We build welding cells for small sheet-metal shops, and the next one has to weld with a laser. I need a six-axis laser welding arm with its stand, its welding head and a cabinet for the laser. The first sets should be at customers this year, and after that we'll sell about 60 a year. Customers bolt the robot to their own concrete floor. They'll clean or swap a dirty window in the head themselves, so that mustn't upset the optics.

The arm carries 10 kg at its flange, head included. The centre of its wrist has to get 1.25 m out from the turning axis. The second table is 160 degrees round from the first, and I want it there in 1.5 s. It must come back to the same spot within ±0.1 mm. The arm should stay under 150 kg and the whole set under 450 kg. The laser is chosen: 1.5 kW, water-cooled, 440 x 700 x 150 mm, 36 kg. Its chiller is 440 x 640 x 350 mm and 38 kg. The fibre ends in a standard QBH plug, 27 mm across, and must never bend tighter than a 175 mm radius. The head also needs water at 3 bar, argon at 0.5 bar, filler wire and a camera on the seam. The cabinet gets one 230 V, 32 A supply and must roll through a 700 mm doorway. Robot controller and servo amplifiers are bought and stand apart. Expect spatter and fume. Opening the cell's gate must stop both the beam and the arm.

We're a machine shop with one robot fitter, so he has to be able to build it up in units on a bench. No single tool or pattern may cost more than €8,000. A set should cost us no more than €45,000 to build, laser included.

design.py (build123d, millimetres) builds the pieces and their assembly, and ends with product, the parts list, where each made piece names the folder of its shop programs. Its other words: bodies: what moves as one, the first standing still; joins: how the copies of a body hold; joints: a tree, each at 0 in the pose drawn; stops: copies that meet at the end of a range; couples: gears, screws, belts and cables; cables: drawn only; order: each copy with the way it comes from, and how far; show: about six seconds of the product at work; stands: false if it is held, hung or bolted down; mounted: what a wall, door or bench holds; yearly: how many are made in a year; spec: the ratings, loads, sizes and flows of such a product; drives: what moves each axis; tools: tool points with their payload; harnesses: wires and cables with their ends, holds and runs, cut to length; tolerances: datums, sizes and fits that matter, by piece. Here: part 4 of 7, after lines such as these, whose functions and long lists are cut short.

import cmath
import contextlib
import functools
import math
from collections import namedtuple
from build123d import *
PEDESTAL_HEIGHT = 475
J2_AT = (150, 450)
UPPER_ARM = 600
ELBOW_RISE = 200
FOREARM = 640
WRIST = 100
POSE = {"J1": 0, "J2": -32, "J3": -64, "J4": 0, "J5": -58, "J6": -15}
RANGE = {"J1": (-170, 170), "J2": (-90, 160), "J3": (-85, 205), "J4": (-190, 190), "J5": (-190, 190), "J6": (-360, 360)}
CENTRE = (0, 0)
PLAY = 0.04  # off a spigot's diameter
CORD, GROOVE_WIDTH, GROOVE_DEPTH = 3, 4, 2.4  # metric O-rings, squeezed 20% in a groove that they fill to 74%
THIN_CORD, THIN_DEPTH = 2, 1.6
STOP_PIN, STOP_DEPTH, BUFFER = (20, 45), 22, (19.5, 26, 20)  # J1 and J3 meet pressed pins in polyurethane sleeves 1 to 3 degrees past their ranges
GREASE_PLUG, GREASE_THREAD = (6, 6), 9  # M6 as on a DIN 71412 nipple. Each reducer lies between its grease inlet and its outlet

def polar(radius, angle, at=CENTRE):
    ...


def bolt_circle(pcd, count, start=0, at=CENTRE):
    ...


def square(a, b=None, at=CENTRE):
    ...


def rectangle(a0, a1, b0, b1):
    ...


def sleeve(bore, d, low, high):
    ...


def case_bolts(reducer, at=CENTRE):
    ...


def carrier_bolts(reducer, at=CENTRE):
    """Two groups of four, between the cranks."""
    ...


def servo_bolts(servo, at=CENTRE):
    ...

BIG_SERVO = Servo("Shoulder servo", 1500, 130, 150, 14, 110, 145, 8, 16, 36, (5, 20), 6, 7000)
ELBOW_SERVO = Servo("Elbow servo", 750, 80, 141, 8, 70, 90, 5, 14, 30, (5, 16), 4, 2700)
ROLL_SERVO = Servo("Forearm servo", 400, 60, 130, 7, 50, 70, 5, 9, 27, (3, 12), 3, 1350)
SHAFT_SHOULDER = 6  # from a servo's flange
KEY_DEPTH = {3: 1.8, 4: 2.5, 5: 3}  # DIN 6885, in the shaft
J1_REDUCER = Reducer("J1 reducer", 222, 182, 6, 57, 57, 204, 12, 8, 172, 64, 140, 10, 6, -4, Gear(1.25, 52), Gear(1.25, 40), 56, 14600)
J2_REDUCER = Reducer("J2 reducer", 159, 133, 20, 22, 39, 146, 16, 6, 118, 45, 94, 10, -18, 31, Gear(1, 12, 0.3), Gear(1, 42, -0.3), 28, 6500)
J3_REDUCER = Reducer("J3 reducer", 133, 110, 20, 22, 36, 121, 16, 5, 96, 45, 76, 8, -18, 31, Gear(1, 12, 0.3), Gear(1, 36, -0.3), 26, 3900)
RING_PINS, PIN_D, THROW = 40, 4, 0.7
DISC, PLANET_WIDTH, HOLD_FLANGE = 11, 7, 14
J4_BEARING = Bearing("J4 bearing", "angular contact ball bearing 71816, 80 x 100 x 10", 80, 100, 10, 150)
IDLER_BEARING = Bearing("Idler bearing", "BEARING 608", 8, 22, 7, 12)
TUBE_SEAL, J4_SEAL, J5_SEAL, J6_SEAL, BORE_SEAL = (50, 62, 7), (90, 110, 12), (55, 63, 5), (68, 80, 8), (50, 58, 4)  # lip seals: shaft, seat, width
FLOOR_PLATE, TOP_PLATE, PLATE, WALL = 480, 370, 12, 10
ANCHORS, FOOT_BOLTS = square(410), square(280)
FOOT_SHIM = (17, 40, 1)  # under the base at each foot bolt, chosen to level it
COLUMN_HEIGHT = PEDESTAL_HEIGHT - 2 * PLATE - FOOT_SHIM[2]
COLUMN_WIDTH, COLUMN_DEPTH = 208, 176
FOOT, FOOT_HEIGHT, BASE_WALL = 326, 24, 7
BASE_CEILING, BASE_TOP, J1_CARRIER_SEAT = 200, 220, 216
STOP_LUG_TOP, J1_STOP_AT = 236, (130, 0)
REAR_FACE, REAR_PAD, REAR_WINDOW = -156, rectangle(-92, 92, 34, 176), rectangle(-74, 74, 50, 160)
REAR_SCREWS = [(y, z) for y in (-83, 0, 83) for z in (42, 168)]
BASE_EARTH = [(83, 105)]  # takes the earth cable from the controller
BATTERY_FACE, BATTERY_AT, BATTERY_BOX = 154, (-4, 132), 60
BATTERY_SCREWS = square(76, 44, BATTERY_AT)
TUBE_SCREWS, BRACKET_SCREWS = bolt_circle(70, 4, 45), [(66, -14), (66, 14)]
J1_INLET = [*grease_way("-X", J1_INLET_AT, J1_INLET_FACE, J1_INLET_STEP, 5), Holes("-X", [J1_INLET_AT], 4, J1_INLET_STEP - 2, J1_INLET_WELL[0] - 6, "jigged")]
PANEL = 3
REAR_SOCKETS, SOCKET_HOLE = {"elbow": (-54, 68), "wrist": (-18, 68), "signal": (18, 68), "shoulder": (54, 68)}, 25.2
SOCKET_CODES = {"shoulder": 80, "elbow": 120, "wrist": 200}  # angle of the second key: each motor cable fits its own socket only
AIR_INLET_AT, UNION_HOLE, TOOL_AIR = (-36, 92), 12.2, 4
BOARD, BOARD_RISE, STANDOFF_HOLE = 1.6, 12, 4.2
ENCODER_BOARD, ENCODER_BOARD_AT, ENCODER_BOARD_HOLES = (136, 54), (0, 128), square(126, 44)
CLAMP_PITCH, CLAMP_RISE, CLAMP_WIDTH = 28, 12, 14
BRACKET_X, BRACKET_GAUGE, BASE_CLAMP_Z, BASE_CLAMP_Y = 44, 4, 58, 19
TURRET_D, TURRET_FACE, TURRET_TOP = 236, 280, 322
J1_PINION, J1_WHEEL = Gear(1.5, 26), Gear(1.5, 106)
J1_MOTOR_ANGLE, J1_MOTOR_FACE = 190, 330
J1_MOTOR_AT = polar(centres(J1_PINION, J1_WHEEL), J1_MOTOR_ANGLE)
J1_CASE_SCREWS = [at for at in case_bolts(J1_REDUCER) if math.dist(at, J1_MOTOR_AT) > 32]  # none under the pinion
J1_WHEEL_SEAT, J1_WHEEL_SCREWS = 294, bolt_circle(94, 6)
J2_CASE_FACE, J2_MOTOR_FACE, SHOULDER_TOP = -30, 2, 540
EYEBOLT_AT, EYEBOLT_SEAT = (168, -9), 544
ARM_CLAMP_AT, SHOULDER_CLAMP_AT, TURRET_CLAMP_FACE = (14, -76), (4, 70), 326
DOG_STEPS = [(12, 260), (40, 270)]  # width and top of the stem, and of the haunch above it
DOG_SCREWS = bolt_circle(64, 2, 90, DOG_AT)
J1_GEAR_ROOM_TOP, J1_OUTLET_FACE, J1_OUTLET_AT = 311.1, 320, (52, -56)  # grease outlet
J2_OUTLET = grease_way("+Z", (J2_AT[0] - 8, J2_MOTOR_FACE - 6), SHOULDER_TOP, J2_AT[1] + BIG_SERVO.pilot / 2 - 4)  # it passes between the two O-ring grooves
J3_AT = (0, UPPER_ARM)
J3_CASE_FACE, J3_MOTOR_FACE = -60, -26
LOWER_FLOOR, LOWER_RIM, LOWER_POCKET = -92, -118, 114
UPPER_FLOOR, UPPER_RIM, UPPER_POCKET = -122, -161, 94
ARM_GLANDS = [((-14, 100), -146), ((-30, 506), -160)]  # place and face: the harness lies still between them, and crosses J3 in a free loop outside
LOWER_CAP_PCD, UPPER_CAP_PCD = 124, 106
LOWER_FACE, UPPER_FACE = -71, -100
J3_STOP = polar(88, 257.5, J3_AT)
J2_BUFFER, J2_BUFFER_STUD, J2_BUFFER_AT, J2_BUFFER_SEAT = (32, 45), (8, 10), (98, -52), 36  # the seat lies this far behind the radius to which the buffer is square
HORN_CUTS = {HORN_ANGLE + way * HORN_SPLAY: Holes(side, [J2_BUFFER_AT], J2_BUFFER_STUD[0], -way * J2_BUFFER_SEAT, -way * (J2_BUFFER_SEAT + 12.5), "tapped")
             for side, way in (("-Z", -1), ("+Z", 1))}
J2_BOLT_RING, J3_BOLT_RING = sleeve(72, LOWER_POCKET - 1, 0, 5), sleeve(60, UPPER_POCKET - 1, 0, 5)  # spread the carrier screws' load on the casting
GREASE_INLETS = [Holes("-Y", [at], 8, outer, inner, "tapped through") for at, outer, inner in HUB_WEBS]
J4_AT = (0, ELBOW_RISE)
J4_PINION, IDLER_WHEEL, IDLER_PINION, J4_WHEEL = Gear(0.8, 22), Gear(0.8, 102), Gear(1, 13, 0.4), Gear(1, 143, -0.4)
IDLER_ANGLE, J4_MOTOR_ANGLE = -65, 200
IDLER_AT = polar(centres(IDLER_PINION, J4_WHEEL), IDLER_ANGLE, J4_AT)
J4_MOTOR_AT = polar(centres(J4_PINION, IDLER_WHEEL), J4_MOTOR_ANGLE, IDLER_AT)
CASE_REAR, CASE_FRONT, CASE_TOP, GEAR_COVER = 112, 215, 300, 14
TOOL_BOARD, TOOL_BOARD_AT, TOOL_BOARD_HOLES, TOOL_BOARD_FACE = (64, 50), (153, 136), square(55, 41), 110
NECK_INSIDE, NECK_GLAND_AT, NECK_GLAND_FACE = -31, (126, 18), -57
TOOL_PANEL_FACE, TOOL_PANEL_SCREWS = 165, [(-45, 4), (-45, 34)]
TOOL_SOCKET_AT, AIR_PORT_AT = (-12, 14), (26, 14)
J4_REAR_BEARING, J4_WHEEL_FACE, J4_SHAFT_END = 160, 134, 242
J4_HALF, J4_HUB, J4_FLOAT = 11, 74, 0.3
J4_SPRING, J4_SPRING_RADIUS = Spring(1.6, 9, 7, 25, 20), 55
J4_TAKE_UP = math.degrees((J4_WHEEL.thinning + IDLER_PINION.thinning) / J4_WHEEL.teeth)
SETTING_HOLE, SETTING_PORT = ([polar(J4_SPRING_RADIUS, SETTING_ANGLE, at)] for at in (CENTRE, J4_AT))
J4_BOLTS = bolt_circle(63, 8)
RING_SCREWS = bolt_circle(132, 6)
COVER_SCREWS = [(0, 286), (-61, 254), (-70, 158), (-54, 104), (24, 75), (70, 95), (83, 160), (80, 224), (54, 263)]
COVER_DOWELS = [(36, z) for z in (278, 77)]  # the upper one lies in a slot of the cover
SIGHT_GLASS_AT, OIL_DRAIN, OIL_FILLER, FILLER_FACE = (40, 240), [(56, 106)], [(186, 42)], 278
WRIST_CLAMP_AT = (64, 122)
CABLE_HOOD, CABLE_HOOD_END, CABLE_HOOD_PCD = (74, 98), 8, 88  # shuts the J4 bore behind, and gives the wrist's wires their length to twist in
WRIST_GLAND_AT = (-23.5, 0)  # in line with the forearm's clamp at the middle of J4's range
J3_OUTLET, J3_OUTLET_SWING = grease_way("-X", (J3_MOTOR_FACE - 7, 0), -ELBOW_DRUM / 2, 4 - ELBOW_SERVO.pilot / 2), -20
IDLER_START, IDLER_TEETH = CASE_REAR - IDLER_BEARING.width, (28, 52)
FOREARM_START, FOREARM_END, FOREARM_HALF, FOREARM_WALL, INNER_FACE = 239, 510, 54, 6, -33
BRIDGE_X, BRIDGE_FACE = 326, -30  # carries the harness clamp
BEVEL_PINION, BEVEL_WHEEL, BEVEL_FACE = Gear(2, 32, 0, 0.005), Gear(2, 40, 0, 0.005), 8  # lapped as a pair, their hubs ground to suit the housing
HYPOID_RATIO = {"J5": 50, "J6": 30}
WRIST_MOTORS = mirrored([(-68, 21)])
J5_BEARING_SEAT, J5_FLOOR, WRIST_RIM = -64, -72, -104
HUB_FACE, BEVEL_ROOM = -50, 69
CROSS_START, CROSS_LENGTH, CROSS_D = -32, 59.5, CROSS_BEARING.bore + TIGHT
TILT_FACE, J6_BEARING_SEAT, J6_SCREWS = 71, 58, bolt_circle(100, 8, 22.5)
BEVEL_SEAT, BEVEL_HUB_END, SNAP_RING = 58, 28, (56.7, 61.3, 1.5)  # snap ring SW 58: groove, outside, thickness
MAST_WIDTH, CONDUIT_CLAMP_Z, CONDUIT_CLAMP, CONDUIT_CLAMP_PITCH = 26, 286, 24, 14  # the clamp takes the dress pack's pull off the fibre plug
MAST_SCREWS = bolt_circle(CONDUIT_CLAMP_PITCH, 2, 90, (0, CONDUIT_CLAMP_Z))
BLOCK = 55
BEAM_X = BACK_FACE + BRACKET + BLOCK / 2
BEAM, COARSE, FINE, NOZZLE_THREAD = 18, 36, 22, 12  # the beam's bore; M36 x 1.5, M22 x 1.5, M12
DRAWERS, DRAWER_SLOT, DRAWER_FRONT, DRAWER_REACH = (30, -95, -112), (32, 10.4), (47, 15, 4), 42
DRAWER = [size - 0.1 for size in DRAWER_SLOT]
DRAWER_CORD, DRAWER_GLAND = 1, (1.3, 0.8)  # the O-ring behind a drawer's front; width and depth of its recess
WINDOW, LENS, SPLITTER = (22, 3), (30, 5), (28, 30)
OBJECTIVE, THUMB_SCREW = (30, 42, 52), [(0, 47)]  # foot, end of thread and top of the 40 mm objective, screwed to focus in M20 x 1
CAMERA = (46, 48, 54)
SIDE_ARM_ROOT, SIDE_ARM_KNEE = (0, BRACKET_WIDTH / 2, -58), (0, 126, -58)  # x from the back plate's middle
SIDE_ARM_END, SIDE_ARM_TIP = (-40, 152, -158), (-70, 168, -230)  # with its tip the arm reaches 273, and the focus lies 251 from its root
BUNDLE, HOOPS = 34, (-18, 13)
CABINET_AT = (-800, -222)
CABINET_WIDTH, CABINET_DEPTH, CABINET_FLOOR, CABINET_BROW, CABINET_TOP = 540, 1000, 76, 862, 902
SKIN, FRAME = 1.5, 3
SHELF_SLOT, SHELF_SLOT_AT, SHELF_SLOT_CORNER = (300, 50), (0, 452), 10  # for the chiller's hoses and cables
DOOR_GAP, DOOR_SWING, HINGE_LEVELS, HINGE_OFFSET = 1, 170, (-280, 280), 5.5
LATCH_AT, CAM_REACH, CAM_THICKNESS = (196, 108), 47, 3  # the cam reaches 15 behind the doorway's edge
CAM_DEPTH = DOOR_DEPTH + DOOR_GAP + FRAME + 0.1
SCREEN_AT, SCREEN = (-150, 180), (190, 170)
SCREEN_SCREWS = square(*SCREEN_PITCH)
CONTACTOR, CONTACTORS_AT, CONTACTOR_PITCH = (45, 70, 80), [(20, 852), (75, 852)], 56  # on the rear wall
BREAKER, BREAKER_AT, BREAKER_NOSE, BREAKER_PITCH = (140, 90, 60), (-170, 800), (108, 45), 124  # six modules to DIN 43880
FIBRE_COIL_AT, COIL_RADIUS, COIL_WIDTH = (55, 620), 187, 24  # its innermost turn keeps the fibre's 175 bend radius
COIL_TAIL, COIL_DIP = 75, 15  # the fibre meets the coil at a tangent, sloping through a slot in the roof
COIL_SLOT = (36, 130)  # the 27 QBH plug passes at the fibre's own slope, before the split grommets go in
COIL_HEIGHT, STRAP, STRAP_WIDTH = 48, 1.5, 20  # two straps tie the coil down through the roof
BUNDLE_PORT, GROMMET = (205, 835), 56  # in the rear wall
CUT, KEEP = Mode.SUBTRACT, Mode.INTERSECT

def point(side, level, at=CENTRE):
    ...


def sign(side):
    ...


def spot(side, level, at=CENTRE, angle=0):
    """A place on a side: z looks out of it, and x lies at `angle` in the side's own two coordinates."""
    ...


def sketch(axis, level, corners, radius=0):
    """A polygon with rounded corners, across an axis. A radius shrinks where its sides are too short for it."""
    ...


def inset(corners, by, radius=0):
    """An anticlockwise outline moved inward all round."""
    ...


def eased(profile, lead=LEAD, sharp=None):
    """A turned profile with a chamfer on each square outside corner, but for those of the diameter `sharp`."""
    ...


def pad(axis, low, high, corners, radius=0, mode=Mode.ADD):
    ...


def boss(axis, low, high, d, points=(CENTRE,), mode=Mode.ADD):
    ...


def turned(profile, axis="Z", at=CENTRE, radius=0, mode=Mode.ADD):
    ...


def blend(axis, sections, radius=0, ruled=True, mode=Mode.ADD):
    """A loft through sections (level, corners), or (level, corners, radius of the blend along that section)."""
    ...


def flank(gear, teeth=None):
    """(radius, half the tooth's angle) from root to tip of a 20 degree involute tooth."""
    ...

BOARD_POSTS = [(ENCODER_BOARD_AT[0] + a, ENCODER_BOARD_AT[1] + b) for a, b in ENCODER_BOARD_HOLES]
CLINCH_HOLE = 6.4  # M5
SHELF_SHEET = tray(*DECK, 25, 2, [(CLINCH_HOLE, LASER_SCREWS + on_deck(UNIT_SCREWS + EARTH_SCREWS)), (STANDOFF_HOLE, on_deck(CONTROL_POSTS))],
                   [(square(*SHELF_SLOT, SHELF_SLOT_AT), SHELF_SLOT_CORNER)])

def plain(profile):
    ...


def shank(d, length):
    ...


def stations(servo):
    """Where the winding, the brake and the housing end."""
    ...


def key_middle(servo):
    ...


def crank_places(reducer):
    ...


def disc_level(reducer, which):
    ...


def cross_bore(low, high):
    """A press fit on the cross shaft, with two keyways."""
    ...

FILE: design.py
def bevel_teeth(gear, mate):
    """Straight bevel teeth on their root cone. The apex is the origin and the gear lies up z."""
    cone = math.atan2(gear.teeth, mate.teeth)
    reach, virtual = gear.module * math.hypot(gear.teeth, mate.teeth) / 2, gear.teeth / math.cos(cone)
    small, middle = 1 - BEVEL_FACE / reach, Vector(math.sin(cone), 0, math.cos(cone))

    def on_back_cone(r, a):
        rise = r - gear.module * virtual / 2
        place = Vector(*polar(reach * middle.X + rise * middle.Z, math.degrees(a) / middle.Z), reach * middle.Z - rise * middle.X)
        return place * reach / place.dot(middle)

    side = flank(gear, virtual)
    root, under = on_back_cone(side[0][0], 0), on_back_cone(side[0][0] - 1, 0)
    side[0] = (side[0][0] - 0.3, side[0][1])

    def section(size):
        up, down = [on_back_cone(r, -a) * size for r, a in side], [on_back_cone(r, a) * size for r, a in reversed(side)]
        return Wire([Edge.make_line(*up[:2]), Edge.make_three_point_arc(*up[1:]), Edge.make_line(up[3], down[0]), Edge.make_three_point_arc(*down[:3]),
                     Edge.make_line(*down[2:]), Edge.make_line(down[3], up[0])])

    tooth = Solid.make_loft([section(0.998), section(small + 0.002)], ruled=True)
    turned([(0, root.Z * small), (2 * root.X * small, root.Z * small), (2 * root.X, root.Z), (2 * under.X, under.Z), (2 * under.X - 6, root.Z + 4), (0, root.Z + 4)])
    with PolarLocations(0, gear.teeth):
        add(tooth)


def make_bevel_pinion():
    with BuildPart() as gear:
        bevel_teeth(BEVEL_PINION, BEVEL_WHEEL)
        turned([(0, 2 - CROSS_START), (26, 2 - CROSS_START), (26, 47), (19, 47), (19, -HUB_FACE - 2), (0, -HUB_FACE - 2)])
        cross_bore(30, 50)
    return gear.part


def make_bevel_wheel():
    with BuildPart() as gear:
        bevel_teeth(BEVEL_WHEEL, BEVEL_PINION)
        boss("Z", 36, J6_BEARING_SEAT, 68)
        boss("Z", BEVEL_HUB_END, 36, BEVEL_SEAT + 4)
        boss("Z", 20, J6_BEARING_SEAT, BEVEL_SEAT, mode=CUT)
    return gear.part


# ================================================================ bought optics and fittings of the head
def make_glass(d, thickness):
    return plain(sleeve(0, d, 0, thickness))


def make_box(width, depth, height, radius=0):
    with BuildPart() as box:
        pad("Z", 0, height, square(width, depth), radius)
    return box.part


def make_rod_mirror():
    with BuildPart() as rod:
        boss("Z", 0, 17, 13.9)
        pad("X", -8, 8, [(8, 1), (8, 20), (-11, 20)], mode=CUT)
    return rod.part


def make_beam_splitter():
    """A dichroic plate at 45 degrees in its tube, which is open toward the camera."""
    with BuildPart() as splitter:
        pad("X", -BEAM, BEAM, [(-BEAM, BEAM), (BEAM, -BEAM), (BEAM, 3 - BEAM), (-BEAM, 3 + BEAM)])
        boss("Z", -SPLITTER[1], SPLITTER[1], BEAM + 2, mode=KEEP)
        turned(sleeve(BEAM, SPLITTER[0] - PLAY, -SPLITTER[1] / 2, SPLITTER[1] / 2))
        boss("Y", -SPLITTER[0], -5, 12, mode=CUT)
    return splitter.part


def make_objective():
    foot, thread_end, top = OBJECTIVE
    return plain([(0, foot + 2), (15, foot + 2), (15, foot), (20, foot), (20, thread_end), (18, thread_end), (18, top), (15, top), (15, foot + 9), (0, foot + 9)])


def make_optic_seal():
    """Its sprung lip presses on the slot's roof, and holds the glass down on its ledge."""
    top = DRAWER_SLOT[1] / 2 - WINDOW[1] + 0.2
    return plain([(BEAM + 0.6, 0), (WINDOW[0] + 0.1, 0), (WINDOW[0] + 0.1, top - 0.6), (BEAM + 0.6, top), (BEAM + 0.6, top - 0.5), (WINDOW[0] - 1, top - 1), (WINDOW[0] - 1, 0.5), (BEAM + 0.6, 0.5)])


def make_drawer_ring():
    """An O-ring, stretched round the drawer."""
    with BuildPart() as ring:
        way = sketch("X", 0, square(*[size + DRAWER_CORD for size in DRAWER]), (DRAWER[1] + DRAWER_CORD) / 2).outer_wire()
        sweep(Face(Wire.make_circle(DRAWER_CORD / 2, Plane(way @ 0, z_dir=way % 0))), way)
    return ring.part


def make_conduit_clamp():
    """A hinged ring on a tapped foot."""
    with BuildPart() as clamp:
        boss("Z", -CONDUIT_CLAMP / 2, CONDUIT_CLAMP / 2, BUNDLE + 8)
        pad("X", -BLOCK / 2, 0, square(22, CONDUIT_CLAMP))
        boss("Z", -CONDUIT_CLAMP, CONDUIT_CLAMP, BUNDLE, mode=CUT)
        boss("X", -BLOCK / 2, 9 - BLOCK / 2, 5, [(y, z - CONDUIT_CLAMP_Z) for y, z in MAST_SCREWS], CUT)
    return clamp.part


def make_fibre_socket():
    """QBH receiver."""
    return plain([(16, -10), (COARSE, -10), (COARSE, 0), (44, 0), (44, 3), (47, 4), (47, 14), (42, 15), (42, 22), (36, 26), (16, 26)])


PLUG_PORT, PLUG_FLAT = (0, 53), 11.5


def make_fibre_plug():
    """QBH, with the two ports of its water jacket."""
    with BuildPart() as plug:
        turned([(0, -4.5), (16, -4.5), (16, 26), (22, 26), (22, 32), (27, 33), (27, 40), (22, 41), (22, 46), (26, 47), (26, 59), (18, 64), (0, 64)])
        for way in (-1, 1):
            boss("Y", way * PLUG_FLAT, way * 14, 11, [PLUG_PORT], CUT)
            boss("Y", way * (PLUG_FLAT - 5.5), way * PLUG_FLAT, 6, [PLUG_PORT], CUT)
        boss("Y", -PLUG_FLAT, PLUG_FLAT, 4, [PLUG_PORT], CUT)
    return plug.part


def make_camera_body():
    with BuildPart() as body:
        pad("Z", 7, CAMERA[2] - 6, square(*CAMERA[:2]), 5)
        boss("X", CAMERA[0] / 2 - 1, CAMERA[0] / 2 + 1, 14, [(0, 17)])
        boss("X", CAMERA[0] / 2 - 1, CAMERA[0] / 2 + 0.6, 3.5, [(-11, 17), (-11, 42), (1, 42)])
    return body.part


def make_camera_front():
    with BuildPart() as front:
        pad("Z", 0, 7, square(*CAMERA[:2]), 5)
        boss("Z", 0, 7, 25.4, mode=CUT)
    return front.part


def make_camera_back():
    with BuildPart() as back:
        pad("Z", CAMERA[2] - 6, CAMERA[2], square(*CAMERA[:2]), 5)
        boss("Z", CAMERA[2], CAMERA[2] + 10, 9, [(10, -12)])
    return back.part


def aimed(start, end):
    """A place at `start` whose z looks at `end`, and whose x lies toward the beam."""
    along, inward = (Vector(end) - Vector(start)).normalized(), Vector(0.4, -1, 0)
    return Plane(start, x_dir=inward - along * inward.dot(along), z_dir=along).location


SIDE_ARM_SOCKET = aimed(SIDE_ARM_END, SIDE_ARM_TIP)


def make_side_arm():
    """Two tapered links, and the knee whose knob locks them."""
    with BuildPart() as arm:
        turned([(0, -12), (20, -12), (20, 12), (10, 12), (10, 16), (24, 17), (24, 26), (18, 29), (0, 29)], "X", SIDE_ARM_KNEE[1:])
        for end in (SIDE_ARM_ROOT, SIDE_ARM_END):
            length = math.dist(end, SIDE_ARM_KNEE) - 6
            add(aimed(end, SIDE_ARM_KNEE) * plain([(0, 3), (13, 3), (13, 11), (11, 13), (15, length), (0, length)]))
        add(SIDE_ARM_SOCKET * plain(eased(sleeve(0, 16, -7, 0))))
        add(SIDE_ARM_SOCKET * plain(sleeve(0, 6, -9, 0)), mode=CUT)
    return arm.part


def make_side_arm_stud():
    return plain([*shank(6, 10), (6, 0), (12, 0), (12, 3), (0, 3)])


def make_wire_guide(length):
    """Ball joint, adjuster and tip at the side arm's end."""
    with BuildPart() as guide:
        turned([*shank(6, 7), (6, 0), (15, 0), (15, 16), (8, 18), (8, 24), (16, 25), (16, 36), (10, 37), (10, length - 10), (0, length - 10)])
        pad("Z", length - 10, length + 8, square(22, 16), 2)
        turned([(0, -22), (14, -22), (14, -14), (9, -14), (9, 20), (4, 34), (0, 34)], "X", (0, length))
    return guide.part


# ================================================================ bought units of the cabinet
FOOT_HOLE = 5.8  # M5, ISO 273 coarse


def make_footed_box(size, screws):
    """A cased unit on a foot plate."""
    xs, ys = [x for x, _ in screws], [y for _, y in screws]
    with BuildPart() as box:
        pad("Z", 0, size[2], square(*size[:2]), 4)
        pad("Z", 0, 3, rectangle(min(xs) - 7, max(xs) + 7, min(ys) - 10, max(ys) + 10), 3)
        boss("Z", 0, 3, FOOT_HOLE, screws, CUT)
    return box.part


def make_clinch_nut():
    return plain([(5, -0.9), (CLINCH_HOLE, -0.9), (CLINCH_HOLE, 0), (8.7, 0), (8.7, 2), (5, 2)])


CASTER_WHEEL, CASTER_TRAIL = 56, 30

def make_caster_fork():
    axle = (CASTER_TRAIL, CASTER_WHEEL / 2 - CABINET_FLOOR)
    with BuildPart() as fork:
        turned([(0, -14), (52, -14), (52, -4), (40, 0), (12, 0), (12, 22), (0, 22)])
        pad("Y", -20, 20, [(-24, -13), (axle[0] - 10, axle[1] - 12), (axle[0] + 14, axle[1] - 8), (34, -13)], 4)
        pad("Y", -16.1, 16.1, rectangle(-40, 80, -90, -17), mode=CUT)
        pad("Y", -14, 14, [(24, -17), (82, -19), (82, -16), (24, -13)])  # brake pedal
        boss("Y", -23, 23, 10, [axle])
    return fork.part


def make_caster_wheel():
    return plain(eased(sleeve(10.1, CASTER_WHEEL, -16, 16), 3))


def make_hinge_pin():
    """The lower half of a weld-on lift-off hinge. Each half has its welding rib on +x."""
    with BuildPart() as half:
        turned([(0, -32), (5, -32), (9, -28), (9, 0), (6, 0), (6, 19), (4, 20), (0, 20)])
        pad("Z", -26, -1, rectangle(0, HINGE_OFFSET, -2, 2))
    return half.part


def make_hinge_socket():
    with BuildPart() as half:
        turned([(6.1, 0), (9, 0), (9, 28), (5, 32), (0, 32), (0, 21), (6.1, 21)])
        pad("Z", 1, 26, rectangle(3.5, HINGE_OFFSET, -2, 2))
    return half.part


def make_door_latch():
    with BuildPart() as latch:
        pad("Z", 0, 9, rectangle(-14, 14, -116, 16), 12)
        boss("Z", -14, 0, 22)
        boss("Z", -14, 9, 12.1, mode=CUT)
    return latch.part


def make_lock_cover():
    with BuildPart() as cover:
        pad("Z", 9, 12, rectangle(-10, 10, -112, -70), 8)
    return cover.part


def make_latch_lever():
    """Handle and spindle, with an 8 square for the cam."""
    end = 0.2 - CAM_DEPTH - CAM_THICKNESS
    with BuildPart() as lever:
        turned([(0, -CAM_DEPTH), (16, -CAM_DEPTH), (16, -14.1), (12, -14.1), (12, 9.1), (22, 9.1), (22, 30), (0, 30)])
        with Locations(Rot(0, 0, 205)):
            with Locations((45, 0, 26)):
                Box(100, 18, 10)
        pad("Z", end, -CAM_DEPTH, square(8))
        boss("Z", end, end + 10, 5, mode=CUT)
    return lever.part


def make_latch_cam():
    """Its bevelled edges draw the door in."""
    with BuildPart() as cam:
        pad("Z", 0, CAM_THICKNESS, rectangle(-10, CAM_REACH, -9.5, 9.5), 6)
        pad("X", -10, CAM_REACH, [(-5, 0), (5, 0), (10, 1.5), (10, CAM_THICKNESS), (-10, CAM_THICKNESS), (-10, 1.5)], mode=KEEP)
        pad("Z", 0, CAM_THICKNESS, square(8.1), mode=CUT)
    return cam.part


def make_breaker():
    """It lies behind the wall, and its levers are worked from outside."""
    with BuildPart() as breaker:
        pad("Z", -BREAKER[2], 0, square(*BREAKER[:2]), 4)
        pad("Z", 0, 6, square(*BREAKER_NOSE), 1)
        for x in range(-45, 46, 18):
            pad("Z", 6, 14, square(12, 8, (x, 6)), 1)
        boss("Z", -9, 0, 4, bolt_circle(BREAKER_PITCH, 2), CUT)
    return breaker.part


def make_contactor():
    with BuildPart() as contactor:
        pad("Z", 0, CONTACTOR[2], square(*CONTACTOR[:2]), 2)
        boss("Z", 0, 9, 4, bolt_circle(CONTACTOR_PITCH, 2, 90), CUT)
    return contactor.part


def make_screen_case():
    with BuildPart() as case:
        pad("Z", 0, 8, square(*SCREEN), 5)
        pad("Z", -30, 0, square(SCREEN[0] - 14.2, SCREEN[1] - 20.2), 2)
        pad("Z", 6, 8, square(SCREEN[0] - 24, SCREEN[1] - 24), mode=CUT)
        boss("Z", 0, 6, 3, SCREEN_SCREWS, CUT)
    return case.part


def make_button(head, height):
    return plain([(0, -32), (22, -32), (22, 0), (30, 0), (30, 5), (22, 6), (22, height - 6), (head, height - 5), (head, height - 2), (head - 6, height), (0, height)])


def make_grommet():
    return plain([(BUNDLE, -FRAME - 6), (GROMMET - 2, -FRAME - 6), (GROMMET + 1.6, -FRAME), (GROMMET, -FRAME), (GROMMET, 0), (68, 0), (64, 5), (BUNDLE + 6, 12), (BUNDLE, 12)])


def make_roof_grommet():
    """Lips on both sides of the sheet, and a membrane whose slit grips the fibre."""
    outline = square(*COIL_SLOT)
    with BuildPart() as grommet:
        pad("Z", 0, STRAP, inset(outline, -4, 12))
        pad("Z", -FRAME, 0, outline, 12)
        blend("Z", [(-FRAME - 3, inset(outline, 1, 12)), (-FRAME, inset(outline, -0.8, 12))])
        pad("Z", -FRAME - 3, 0, inset(outline, 4, 12), mode=CUT)
        pad("Z", 0, STRAP, square(7, 64), 3, CUT)
    return grommet.part


def make_shelf_grommet():
    """Edging all round the slot, with lips on both sides of the sheet."""
    outline, sheet = [(*at, SHELF_SLOT_CORNER) for at in square(*SHELF_SLOT)], SHELF_SHEET.thickness
    with BuildPart() as grommet:
        pad("Z", 0, 1.5, inset(outline, -3))
        pad("Z", -sheet, 0, outline)
        blend("Z", [(-sheet - 2, inset(outline, 0.5)), (-sheet, inset(outline, -0.8))])
        pad("Z", -sheet - 2, 1.5, inset(outline, 1.5), mode=CUT)
    return grommet.part


def make_coil_strap():
    """Wound once round the coil, and once more through the roof."""
    half = COIL_WIDTH / 2
    with BuildPart() as strap:
        pad("Y", -STRAP_WIDTH / 2, STRAP_WIDTH / 2, rectangle(-half - STRAP, half + STRAP, -FRAME - 2 * STRAP, COIL_HEIGHT + STRAP), STRAP)
        for low, high in ((0, COIL_HEIGHT), (-FRAME - STRAP, -STRAP)):
            pad("Y", -STRAP_WIDTH, STRAP_WIDTH, rectangle(-half, half, low, high), mode=CUT)
    return strap.part


COIL_TAILS = [Rot(0, 0, turn) * Pos(COIL_RADIUS, 0, 5) * Rot(-90 - COIL_DIP, 0, 0) for turn in (180, 0)]


def make_fibre_coil():
    """The spare turns of the laser's own armoured fibre."""
    inner, outer = 2 * COIL_RADIUS - COIL_WIDTH, 2 * COIL_RADIUS + COIL_WIDTH
    ridges = [(outer - less, 12 * k + rise) for k in range(4) for less, rise in ((10, 0), (0, 3), (0, 9))]
    with BuildPart() as coil:
        turned([(inner, 0), *ridges, (outer - 10, COIL_HEIGHT), (inner, COIL_HEIGHT)])
        add([tail * plain(sleeve(0, 8, 0, COIL_TAIL)) for tail in COIL_TAILS])
    return coil.part


# ================================================================ places, bodies, joins and the order of assembly
WORLD = Location()
BASE = Pos(0, 0, PEDESTAL_HEIGHT) * Rot(0, 0, -90)
TURRET = BASE * Rot(0, 0, POSE["J1"])
ARM = TURRET * Pos(point("Y", 0, J2_AT)) * Rot(0, POSE["J2"], 0)
ELBOW = ARM * Pos(0, 0, UPPER_ARM) * Rot(0, -POSE["J3"], 0)
FORE = ELBOW * Pos(0, 0, ELBOW_RISE) * Rot(POSE["J4"], 0, 0)
TILT = FORE * Pos(FOREARM, 0, 0) * Rot(0, -POSE["J5"], 0)
HAND = TILT * Rot(POSE["J6"], 0, 0)
TOOL = HAND * Pos(WRIST, 0, 0) * Rot(0, -90, 0)
HEAD_FRAME = TOOL * Pos(BEAM_X, 0, 0)
CABINET = Pos(*CABINET_AT, 0)
FLIP = Rot(180, 0, 0)
UP = (0, 0, 1)

PLACES, BODIES, JOINS, JOINTS, COUPLES, ORDER, FASTENERS = {}, {"base": []}, [], [], [], [[]], {}


def at_of(frame, place=(0, 0, 0)):
    return [round(v, 3) for v in (frame * Pos(Vector(place))).position]


def way_of(frame, way=UP):
    return [round(v, 6) for v in (Rot(*frame.orientation) * Pos(Vector(way).normalized())).position]


def moves(frame, *steps):
    return [at_of(Rot(*frame.orientation), step) for step in steps]


def copies(piece, body, *places):
    """Names the next copies of a piece, and gives them their places and their body."""
    known = PLACES.setdefault(piece, [])
    names = [f"{piece}-{len(known) + k + 1}" for k in range(len(places))]
    known += places
    BODIES.setdefault(body, []).extend(names)
    return names


def put(names, frame, way=UP, travel=40):
    ORDER[-1].append({"put": names, "from": way_of(frame, way), "travel": travel} if ORDER[-1] else {"put": names})


def fit(piece, body, *places, way=UP, travel=40, **joined):
    """Puts copies in from their own `way`, and joins them: press="Turret-1"."""
    names = copies(piece, body, *places)
    put(names, places[0], way, travel)
    for how, others in joined.items():
        JOINS.extend([name, other, how] for name in names for other in ([others] if isinstance(others, str) else others))
    return names[0]


def sealed(piece, *others):
    JOINS.extend([piece, other, "glue"] for other in others)  # flange sealant that keeps oil and grease in, while screws carry the load


def by_way_of(frame, *steps):
    """The last copies come round a corner: these are their moves, from their place outward."""
    ORDER[-1][-1] = {"put": ORDER[-1][-1]["put"], "path": moves(frame, *steps)}


@contextlib.contextmanager
def group(name, frame, way=UP, travel=80):
    """What is fitted inside is built aside, and then put in as one."""
    ORDER.append([])
    yield
    steps = ORDER.pop()
    ORDER[-1].append({"group": name, "steps": steps})
    put(["@" + name], frame, way, travel)


def screws(d, length, body, frame, side, level, points, kind="Cap screw"):
    """On the arm and the head, screws go in with medium threadlocker, which also seals the head's set screws."""
    FASTENERS[name := f"{kind} M{d}x{length}"] = (kind, d, length)
    return fit(name, body, *[frame * spot(side, level, at) for at in points], travel=length + 2)


def hinge(name, on, moves, frame, way=UP, **more):
    span = {"range": [end - POSE[name] for end in RANGE[name]]} if name in RANGE else {}
    JOINTS.append({"name": name, "type": "hinge", "on": on, "moves": moves, "at": at_of(frame), "axis": way_of(frame, way), **span, **more})


def geared(name, on, frame, drive, ratio, between, unit=False, way=UP):
    """A shaft of a gear train: a body on its own hinge, which follows another hinge."""
    hinge(name, on, name, frame, way)
    COUPLES.append({"follows": name, "drive": drive, "ratio": ratio, "between": between, **({"unit": True} if unit else {})})


def bearing(kind, place, inner_body, outer_body, shaft=None, housing=None, way=UP, travel=40):
    inner, outer = copies(kind.name + " inner ring", inner_body, place) + copies(kind.name + " outer ring", outer_body, place)
    put([inner, outer], place, way, travel)
    JOINS.extend([ring, seat, "press"] for ring, seat in ((inner, shaft), (outer, housing)) if seat)


def o_ring(mean, body, face):
    fit(f"O-ring {mean}", body, face * Pos(0, 0, -GROOVE_DEPTH / 2), travel=30)


def grease_plug(body, frame, way):
    """It lies 1 mm below the casting's face."""
    mouth = way[0]
    screws(*GREASE_PLUG, body, frame, mouth.side, mouth.top - 2 * sign(mouth.side), mouth.points, "Taper plug")


def stop_pin(casting, body, face):
    pin = fit("Stop pin", body, face * Pos(0, 0, -STOP_DEPTH), press=casting)
    fit("Stop buffer", body, face * Pos(0, 0, STOP_PIN[1] - STOP_DEPTH - BUFFER[2]), press=pin)


def motor(kind, place, body, rotor_body, shaft=None, pinion=None):
    """A servo with its key, and its pinion if it has one. `shaft` is the rotor's place, where that is turned to mesh."""
    shaft, (width, length) = shaft or place, kind.key
    parts = [name for part in ("housing", "stator", "brake", "encoder") for name in copies(f"{kind.name} {part}", body, place)]
    parts += copies(f"{kind.name} bearing", body, place * Pos(0, 0, 1), place * Pos(0, 0, stations(kind)[1]))
    parts += copies(f"{kind.name} rotor", rotor_body, shaft)
    put(parts, place, travel=kind.reach + 10)
    fit(f"Key {width}x{length}", rotor_body, shaft * Pos(kind.shaft / 2 - KEY_DEPTH[width], 0, key_middle(kind)), way=(1, 0, 0), travel=10, press=parts[-1])
    if pinion:
        end, thickness = -kind.reach - 0.5, END_WASHERS[kind.tap][2]
        fit(pinion, rotor_body, shaft * spot("-Z", -SHAFT_SHOULDER))
        fit(f"End washer M{kind.tap}", rotor_body, shaft * spot("-Z", end))
        screws(kind.tap, {3: 8, 6: 16}[kind.tap], rotor_body, shaft, "-Z", end - thickness, [CENTRE], "Button screw")


def reducer_ratio(kind):
    """Turns of the input against the case for one turn of the carrier."""
    return 1 + RING_PINS * kind.planet.teeth / kind.sun.teeth


def reducer(kind, place, case_body, carrier_body, input_body, sense, more=()):
    """`sense` is 1 where the joint's positive turn takes the carrier anticlockwise about the reducer's own axis."""
    name, joint = kind.name, kind.name[:2]
    turn = sense * POSE[joint]
    carrier, sun, spin = place * Rot(0, 0, turn), place * Rot(0, 0, turn * reducer_ratio(kind)), -turn * RING_PINS
    parts = copies(f"{name} case", case_body, place) + copies(f"{name} carrier", carrier_body, carrier) + copies(f"{name} input gear", input_body, sun)
    geared(input_body, case_body, place, joint, sense * reducer_ratio(kind), [parts[2], parts[1]], True)
    for k, at in enumerate(crank_places(kind)):
        parts += copies(f"{name} crank", f"{joint} crank {k + 1}", carrier * spot("+Z", 0, at, spin))
        geared(f"{joint} crank {k + 1}", carrier_body, carrier * Pos(*at), input_body, -RING_PINS / reducer_ratio(kind), [parts[-1], parts[2]], True)
    for k, at in enumerate(bolt_circle(2 * THROW, 2, spin)):
        parts += copies(f"{name} disc", f"{joint} disc {k + 1}", carrier * spot("+Z", disc_level(kind, k) + k, at, 180 * k))
        eccentric = carrier * Pos(*crank_places(kind)[0]) * spot("+Z", disc_level(kind, k) + DISC / 2, at)
        geared(f"{joint} disc {k + 1}", f"{joint} crank 1", eccentric, f"{joint} crank 1", -1, [parts[-1], parts[3]], True)
    put([*parts, *more], place, travel=60)
    return sun


END_WASHERS = {3: (3.2, 12, 1), 4: (4.3, 20, 1.2), 6: (6.4, 22, 2), 8: (8.4, 24, 2)}
hinge("J1", "base", "turret", TURRET * Pos(0, 0, 250))
hinge("J2", "turret", "upper arm", ARM * Pos(0, J2_CASE_FACE - 10, 0), (0, 1, 0))
hinge("J3", "upper arm", "elbow", ELBOW * Pos(0, J3_CASE_FACE - 10, 0), (0, -1, 0))
hinge("J4", "elbow", "forearm", FORE * Pos(CASE_FRONT - 25, 0, 0), (1, 0, 0))
hinge("J5", "forearm", "wrist", TILT * Pos(0, J5_BEARING_SEAT - 4, 0), (0, -1, 0))
hinge("J6", "wrist", "flange", HAND * Pos(J6_BEARING_SEAT + 6, 0, 0), (1, 0, 0))


def build_pedestal():
    """Fillet welds all round."""
    # the top plate is not milled after welding, so shims level the base on it
    floor = fit("Floor plate", "base", WORLD)
    webs = [fit("Column web", "base", spot("+X", x, (0, PLATE)), way=(0, 1, 0), weld=floor) for x in (-COLUMN_WIDTH / 2, COLUMN_WIDTH / 2 - WALL)]
    walls = []
    for side in (WORLD, Rot(0, 0, 180)):
        walls.append(fit("Column wall", "base", side * spot("-Y", WALL - COLUMN_DEPTH / 2, (0, PLATE)), weld=[floor, *webs]))
        fit("Gusset", "base", *[side * Rot(0, 0, 180) * spot("+X", x, (COLUMN_DEPTH / 2, PLATE)) for x in (-COLUMN_WIDTH / 2, COLUMN_WIDTH / 2 - WALL)], way=(0, 1, 0), weld=[floor, walls[-1]])
    fit("Top plate", "base", Pos(0, 0, PLATE + COLUMN_HEIGHT), weld=walls + webs)
    # The studs are bonded into the concrete, against which the nuts draw the plate; only their ends are drawn
    for piece, level in (("Anchor stud", 0), ("Washer M16", PLATE), ("Nut M16", PLATE + 3)):
        fit(piece, "base", *[spot("+Z", level, at) for at in ANCHORS])
    fit("Levelling shim", "base", *[spot("+Z", PEDESTAL_HEIGHT - FOOT_SHIM[2], at) for at in FOOT_BOLTS])


CONNECTOR_PLATE = BASE * spot("+X", REAR_FACE - PANEL)
ENCODER_BOARD_PLACE = CONNECTOR_PLATE * spot("+Z", PANEL + BOARD_RISE, ENCODER_BOARD_AT)
BATTERY = BASE * spot("+Y", BATTERY_FACE, BATTERY_AT)
CABLE_BRACKET = BASE * spot("+X", BRACKET_X, (0, BASE_CLAMP_Z), 90)
BASE_CLAMPS = {name: CABLE_BRACKET * spot("-Z", 0, (0, y), 90) for name, y in (("arm", BASE_CLAMP_Y), ("shoulder", -BASE_CLAMP_Y))}


def board_on_standoffs(piece, carrier, sheet, thickness, posts, place, *aside):
    fit("Board standoff", "base", *[sheet * spot("+Z", thickness, at) for at in posts], press=carrier)  # clinched
    by_way_of(sheet, (0, 0, 60), *aside)
    fit(piece, "base", place, travel=30)
    screws(3, 6, "base", sheet, "+Z", thickness + BOARD_RISE + BOARD, posts, "Button screw")
    by_way_of(sheet, (0, 0, 60), *aside)


def socket_piece(name):
    return f"{name.capitalize()} socket" if name in SOCKET_CODES else "Panel socket"


def panel_socket(body, place, piece="Panel socket"):
    fit(piece, body, place, travel=20)
    fit("Socket nut", body, place * spot("-Z", -PANEL), travel=12)


def bulkhead_union(body, place, piece="Air port"):
    fit(piece, body, place)
    fit("Thin nut M12", body, place * spot("-Z", -PANEL), travel=14)


def build_base():
    seat = TURRET * spot("-Z", TURRET_FACE, CENTRE, 0)
    with group("base and turret", BASE):
        fit("Base", "base", BASE)
        stop_pin("Base-1", "base", BASE * spot("+Z", STOP_LUG_TOP, J1_STOP_AT))
        o_ring(102, "base", BASE * spot("+Z", J1_CARRIER_SEAT))
        with group("turret with reducer", BASE):
            fit("Turret", "turret", TURRET)
            fit("Stop dog", "turret", TURRET, way=(0, 0, -1))
            screws(10, 30, "turret", TURRET, "-Z", DOG_STEPS[1][1], DOG_SCREWS)
            o_ring(191, "turret", seat)
            with group("J1 reducer with gear", seat):
                wheel = TURRET * spot("+Z", J1_WHEEL_SEAT)
                bearings = copies("J1 reducer input bearing", "J1 input", wheel) + copies("J1 reducer thrust bearing", "J1 input", wheel * Pos(0, 0, 14))
                reducer(J1_REDUCER, seat, "turret", "base", "J1 input", 1, bearings)
                fit("J1 centre gear", "J1 input", wheel)
                screws(5, 16, "J1 input", wheel, "+Z", 8, J1_WHEEL_SCREWS)
            screws(8, 30, "turret", TURRET, "-Z", TURRET_FACE - 16, J1_CASE_SCREWS)
        screws(10, 30, "base", BASE, "-Z", BASE_CEILING, carrier_bolts(J1_REDUCER))
        o_ring(55, "base", BASE * spot("-Z", BASE_CEILING))
        fit("Cable tube", "base", BASE * Pos(0, 0, BASE_CEILING), way=(0, 0, -1), travel=340)
        screws(5, 12, "base", BASE, "-Z", BASE_CEILING - 5, TUBE_SCREWS)
        fit("Tube seal", "turret", TURRET * spot("-Z", TURRET_TOP - 1), way=(0, 0, -1), press="Turret-1")
        fit("Cable bracket", "base", CABLE_BRACKET, way=(-1, 0, 0), travel=220)
        screws(5, 12, "base", BASE, "-Z", BASE_CEILING - BRACKET_GAUGE, BRACKET_SCREWS)
    for at in FOOT_BOLTS:
        fit("Washer M16", "base", BASE * spot("+Z", FOOT_HEIGHT, at), way=(*at, 0))
        fit("Foot bolt", "base", BASE * spot("+Z", FOOT_HEIGHT + 3, at, 15))
        by_way_of(BASE, (0, 0, 62), (*at, 0))
    fit("Nut M16", "base", *[BASE * spot("-Z", -PLATE - FOOT_SHIM[2], at) for at in FOOT_BOLTS])


def close_base():
    """Once the harnesses are in, their clamps are closed through the rear window, and they are plugged to the connector plate."""
    for name, place in BASE_CLAMPS.items():
        clamp(name, "base", place, 240)
    with group("connector plate", BASE, (-1, 0, 0)):
        fit("Connector plate", "base", CONNECTOR_PLATE)
        for name, at in REAR_SOCKETS.items():
            panel_socket("base", CONNECTOR_PLATE * spot("-Z", 0, at), socket_piece(name))
        bulkhead_union("base", CONNECTOR_PLATE * spot("-Z", 0, AIR_INLET_AT))
        board_on_standoffs("Encoder board", "Connector plate-1", CONNECTOR_PLATE, PANEL, BOARD_POSTS, ENCODER_BOARD_PLACE)
    screws(5, 12, "base", BASE, "-X", REAR_FACE - PANEL, REAR_SCREWS)
    screws(5, 12, "base", BASE, "-X", REAR_FACE - PANEL, BASE_EARTH, "Earth screw")
    fit("Battery case", "base", BATTERY, travel=70)
    fit("C cell", "base", *[BATTERY * spot(*pole, at) for pole, at in zip([("+Z", -50), ("-Z", 0)] * 2, square(28))], travel=60)  # in series
    fit("Battery cap", "base", BATTERY)
    screws(5, 12, "base", BASE, "+Y", BATTERY_FACE + 6, BATTERY_SCREWS, "Button screw")


def clamp(name, body, place, travel=32):
    fit(f"{name.capitalize()} harness clamp", body, place, travel=travel)
    screws(4, 30, body, place, "+Z", 2 * CLAMP_RISE, bolt_circle(CLAMP_PITCH, 2))
    by_way_of(place, (0, 0, travel))


def meshing(gear, at, mate, mate_at, mate_angle=0):
    """The angle at which a gear's teeth fall into those of its mate."""
    toward = math.degrees(math.atan2(at[1] - mate_at[1], at[0] - mate_at[0]))
    return toward + 180 + (180 + (toward - mate_angle) * mate.teeth) / gear.teeth


J1_MOTOR = TURRET * spot("+Z", J1_MOTOR_FACE, J1_MOTOR_AT)
J2_MOTOR = TURRET * spot("+Y", J2_MOTOR_FACE, J2_AT, 180)
TURRET_CLAMPS = {"loop": TURRET * spot("+Z", TURRET_CLAMP_FACE, ARM_CLAMP_AT), "shoulder": TURRET * spot("+Z", TURRET_CLAMP_FACE, SHOULDER_CLAMP_AT)}
ARM_INLET, ARM_OUTLET = (ARM * spot("-Y", face, at) for at, face in ARM_GLANDS)
UPPER_CAP_PLACE = ARM * spot("-Y", UPPER_RIM, J3_AT)


def build_shoulder():
    grease_plug("base", BASE, J1_INLET)
    screws(8, 8, "turret", TURRET, "+Z", J1_OUTLET_FACE, [J1_OUTLET_AT], "Seal bolt")
    grease_plug("turret", TURRET, J2_OUTLET)
    o_ring(120, "turret", J1_MOTOR)
    with group("J1 motor", J1_MOTOR):
        motor(BIG_SERVO, J1_MOTOR, "turret", "J1 rotor", J1_MOTOR * Rot(0, 0, meshing(J1_PINION, J1_MOTOR_AT, J1_WHEEL, CENTRE)), "J1 pinion")
    screws(8, 25, "turret", J1_MOTOR, "+Z", BIG_SERVO.flange, servo_bolts(BIG_SERVO))
    geared("J1 rotor", "turret", J1_MOTOR * FLIP, "J1 input", -J1_WHEEL.teeth / J1_PINION.teeth, ["J1 pinion-1", "J1 centre gear-1"])
    for name, place in TURRET_CLAMPS.items():
        clamp(name, "turret", place)
    seat = TURRET * spot("-Y", J2_CASE_FACE, J2_AT)
    o_ring(125, "turret", seat * Pos(0, 0, -J2_REDUCER.back))
    sun = reducer(J2_REDUCER, seat, "turret", "upper arm", "J2 rotor", -1)
    screws(6, 25, "turret", seat, "+Z", 16, case_bolts(J2_REDUCER))
    o_ring(120, "turret", J2_MOTOR)
    with group("J2 motor", J2_MOTOR):
        motor(BIG_SERVO, J2_MOTOR, "turret", "J2 rotor", sun * spot("-Z", J2_CASE_FACE - J2_MOTOR_FACE))
    screws(8, 25, "turret", J2_MOTOR, "+Z", BIG_SERVO.flange, servo_bolts(BIG_SERVO))
    screws(6, 45, "J2 rotor", sun, "+Z", J2_REDUCER.gears + PLANET_WIDTH, [CENTRE])
    fit("Eyebolt", "turret", TURRET * spot("+Z", EYEBOLT_SEAT, EYEBOLT_AT, 120))
    with group("upper arm with stops", ARM, (0, -1, 0), 90):
        sealed(fit("Upper arm", "upper arm", ARM), "J2 reducer carrier-1", "J3 reducer carrier-1")
        for angle, cut in HORN_CUTS.items():
            fit("J2 buffer", "upper arm", ARM * Rot(0, -angle, 0) * spot(cut.side, cut.top, J2_BUFFER_AT))
        stop_pin("Upper arm-1", "upper arm", ARM * spot("+Y", UPPER_FACE, J3_STOP))
    fit("J2 bolt ring", "upper arm", ARM * spot("-Y", LOWER_FLOOR), travel=60)
    screws(10, 35, "upper arm", ARM, "-Y", LOWER_FLOOR - J2_BOLT_RING[-1][1], carrier_bolts(J2_REDUCER))
    for ports in GREASE_INLETS:
        screws(8, 8, "upper arm", ARM, "-Y", ports.top, ports.points, "Seal bolt")
    fit("Lower arm cap", "upper arm", ARM * spot("-Y", LOWER_RIM))
    screws(4, 10, "upper arm", ARM, "-Y", LOWER_RIM - 3, bolt_circle(LOWER_CAP_PCD, 4, 45), "Button screw")
    fit("Conduit gland", "upper arm", ARM_INLET)


J3_MOTOR = ELBOW * spot("+Y", J3_MOTOR_FACE, CENTRE, 90)
COVER_FACE = CASE_REAR - GEAR_COVER
J4_MOTOR = ELBOW * spot("-X", COVER_FACE, J4_MOTOR_AT)
NECK_GLAND = ELBOW * spot("-Y", NECK_GLAND_FACE, NECK_GLAND_AT)
TOOL_PANEL = ELBOW * spot("+X", TOOL_PANEL_FACE)
TOOL_BOARD_PLACE = ELBOW * spot("+Y", TOOL_BOARD_FACE, TOOL_BOARD_AT, 180)
FOREARM_CLAMP = FORE * spot("-Y", BRIDGE_FACE, (BRIDGE_X, 0), 90)
WRIST_CLAMP = ELBOW * spot("-X", COVER_FACE, WRIST_CLAMP_AT)
CABLE_HOOD_PLACE = ELBOW * spot("-X", COVER_FACE, J4_AT)
LINER_COUPLING, WRIST_GLAND = (CABLE_HOOD_PLACE * spot("+Z", CABLE_HOOD[1], at, 30) for at in (CENTRE, WRIST_GLAND_AT))


def build_elbow():
    seat = ELBOW * spot("-Y", J3_CASE_FACE)
    with group("elbow", ELBOW, (0, 1, 0), 60):
        fit("Elbow housing", "elbow", ELBOW)
        grease_plug("elbow", ELBOW * Rot(0, -J3_OUTLET_SWING, 0), J3_OUTLET)
        o_ring(102, "elbow", seat * Pos(0, 0, -J3_REDUCER.back))
        sun = reducer(J3_REDUCER, seat, "elbow", "upper arm", "J3 rotor", -1)
        screws(5, 25, "elbow", seat, "+Z", 16, case_bolts(J3_REDUCER))
        fit("O-ring 72", "elbow", J3_MOTOR * Pos(0, 0, -THIN_DEPTH / 2))
        with group("J3 motor", J3_MOTOR):
            motor(ELBOW_SERVO, J3_MOTOR, "elbow", "J3 rotor", sun * spot("-Z", J3_CASE_FACE - J3_MOTOR_FACE))
        screws(5, 16, "elbow", J3_MOTOR, "+Z", ELBOW_SERVO.flange, servo_bolts(ELBOW_SERVO))
        screws(4, 50, "J3 rotor", sun, "+Z", J3_REDUCER.gears + PLANET_WIDTH, [CENTRE])
        fit("Harness gland", "elbow", NECK_GLAND)
    fit("J3 bolt ring", "upper arm", ARM * spot("-Y", UPPER_FLOOR, J3_AT), travel=60)
    screws(8, 35, "upper arm", ARM, "-Y", UPPER_FLOOR - J3_BOLT_RING[-1][1], carrier_bolts(J3_REDUCER, J3_AT))
    fit("Upper arm cap", "upper arm", UPPER_CAP_PLACE)
    screws(4, 10, "upper arm", UPPER_CAP_PLACE, "+Z", 3, bolt_circle(UPPER_CAP_PCD, 3, 90), "Button screw")
    fit("Harness gland", "upper arm", ARM_OUTLET)
    with group("tool panel", TOOL_PANEL):
        fit("Tool panel", "elbow", TOOL_PANEL)
        panel_socket("elbow", TOOL_PANEL * spot("+Z", PANEL, TOOL_SOCKET_AT), "Tool socket")
        fit("Socket cap", "elbow", TOOL_PANEL * spot("+Z", PANEL, TOOL_SOCKET_AT))
        bulkhead_union("elbow", TOOL_PANEL * spot("+Z", PANEL, AIR_PORT_AT))
    screws(5, 12, "elbow", TOOL_PANEL, "+Z", PANEL, TOOL_PANEL_SCREWS, "Button screw")

def build_j4():
    def on_axis(level, side="+X", at=J4_AT, angle=0):
        return ELBOW * spot(side, level, at, angle)

    back = (0, 0, -1)
    bearing(J4_BEARING, on_axis(J4_REAR_BEARING), "forearm", "elbow", "J4 shaft-1", "Elbow housing-1", back, 70)
    bearing(J4_BEARING, on_axis(CASE_FRONT - J4_BEARING.width), "forearm", "elbow", "J4 shaft-1", "Elbow housing-1")
    sealed(fit("J4 seal carrier", "elbow", on_axis(CASE_FRONT)), "Elbow housing-1")
    screws(5, 20, "elbow", on_axis(CASE_FRONT), "+Z", 11, RING_SCREWS)
    fit("J4 seal", "elbow", on_axis(CASE_FRONT + 9 + J4_SEAL[2], "-X"), way=back, press="J4 seal carrier-1")
    fit("J4 shaft", "forearm", on_axis(J4_REAR_BEARING), travel=100)
    sealed(fit("Forearm", "forearm", FORE, way=(1, 0, 0)), "J4 shaft-1")
    idler_angle = meshing(IDLER_PINION, IDLER_AT, J4_WHEEL, J4_AT)
    idler = on_axis(IDLER_START, at=IDLER_AT, angle=idler_angle)
    parting = on_axis(J4_WHEEL_FACE + J4_HALF)
    with group("J4 gears", parting, back, 70):  # they go in meshed, as the idler's front bearing can't pass the J4 gear
        fit("J4 gear", "forearm", parting * Rot(0, 0, J4_TAKE_UP))
        fit("J4 gear spring", "forearm", *[parting * Rot(0, 0, 90 * k) * spot("+Y", -J4_SPRING.fitted / 2, (J4_SPRING_RADIUS, 0)) for k in range(4)], way=(0, 1, 0))
        fit("J4 take-up gear", "forearm", on_axis(J4_WHEEL_FACE + J4_FLOAT, angle=-J4_TAKE_UP), way=back)
        sealed(fit("J4 pipe", "forearm", on_axis(J4_WHEEL_FACE, "-X"), travel=70), "J4 gear-1", "J4 shaft-1")
        with group("J4 idler", ELBOW, point("X", 0, polar(1, IDLER_ANGLE)), 50):
            fit("J4 idler shaft", "J4 idler", idler)
            fit("J4 idler gear", "J4 idler", idler * Pos(0, 0, 8), way=back, press="J4 idler shaft-1")
            bearing(IDLER_BEARING, idler * Pos(0, 0, 53), "J4 idler", "elbow", "J4 idler shaft-1", "Elbow housing-1")
            bearing(IDLER_BEARING, idler, "J4 idler", "elbow", "J4 idler shaft-1", "Gear cover-1", back)
    screws(6, 130, "forearm", FORE, "-X", J4_WHEEL_FACE - 4, J4_BOLTS)
    geared("J4 idler", "elbow", idler, "J4", -J4_WHEEL.teeth / IDLER_PINION.teeth, ["J4 idler shaft-1", "J4 gear-1"])
    fit("Dowel", "elbow", *[on_axis(CASE_REAR + 8, "-X", at) for at in COVER_DOWELS], press="Elbow housing-1")
    sealed(fit("Gear cover", "elbow", on_axis(COVER_FACE, at=CENTRE), way=back, travel=24), "Elbow housing-1", "Forearm servo housing-1")
    screws(5, 25, "elbow", ELBOW, "-X", COVER_FACE, COVER_SCREWS)
    screws(8, 10, "elbow", ELBOW, "-X", COVER_FACE, SETTING_PORT, "Seal bolt")
    fit("Tube seal", "elbow", on_axis(COVER_FACE), way=back, press="Gear cover-1")
    with group("J4 motor", J4_MOTOR):
        shaft = on_axis(COVER_FACE, "-X", J4_MOTOR_AT, meshing(J4_PINION, J4_MOTOR_AT, IDLER_WHEEL, IDLER_AT, idler_angle))
        motor(ROLL_SERVO, J4_MOTOR, "elbow", "J4 rotor", shaft, "J4 pinion")
    screws(5, 16, "elbow", J4_MOTOR, "+Z", ROLL_SERVO.flange, servo_bolts(ROLL_SERVO))
    geared("J4 rotor", "elbow", J4_MOTOR * FLIP, "J4 idler", -IDLER_WHEEL.teeth / J4_PINION.teeth, ["J4 pinion-1", "J4 idler gear-1"])
    fit("Sight glass", "elbow", on_axis(COVER_FACE, "-X", SIGHT_GLASS_AT))
    screws(8, 10, "elbow", ELBOW, "+X", CASE_FRONT - 2, OIL_DRAIN, "Seal bolt")
    screws(8, 10, "elbow", ELBOW, "+Z", FILLER_FACE, OIL_FILLER, "Seal bolt")
    clamp("wrist", "elbow", WRIST_CLAMP)
    clamp("wrist", "forearm", FOREARM_CLAMP)
    fit("Forearm tube", "forearm", FORE, way=(1, 0, 0), travel=500, glue="Forearm-1")  # bedded in polyurethane sealant


WRIST_MOTOR_PLACES = {joint: FORE * spot("-X", FOREARM_END, at) for joint, at in zip(HYPOID_RATIO, WRIST_MOTORS)}
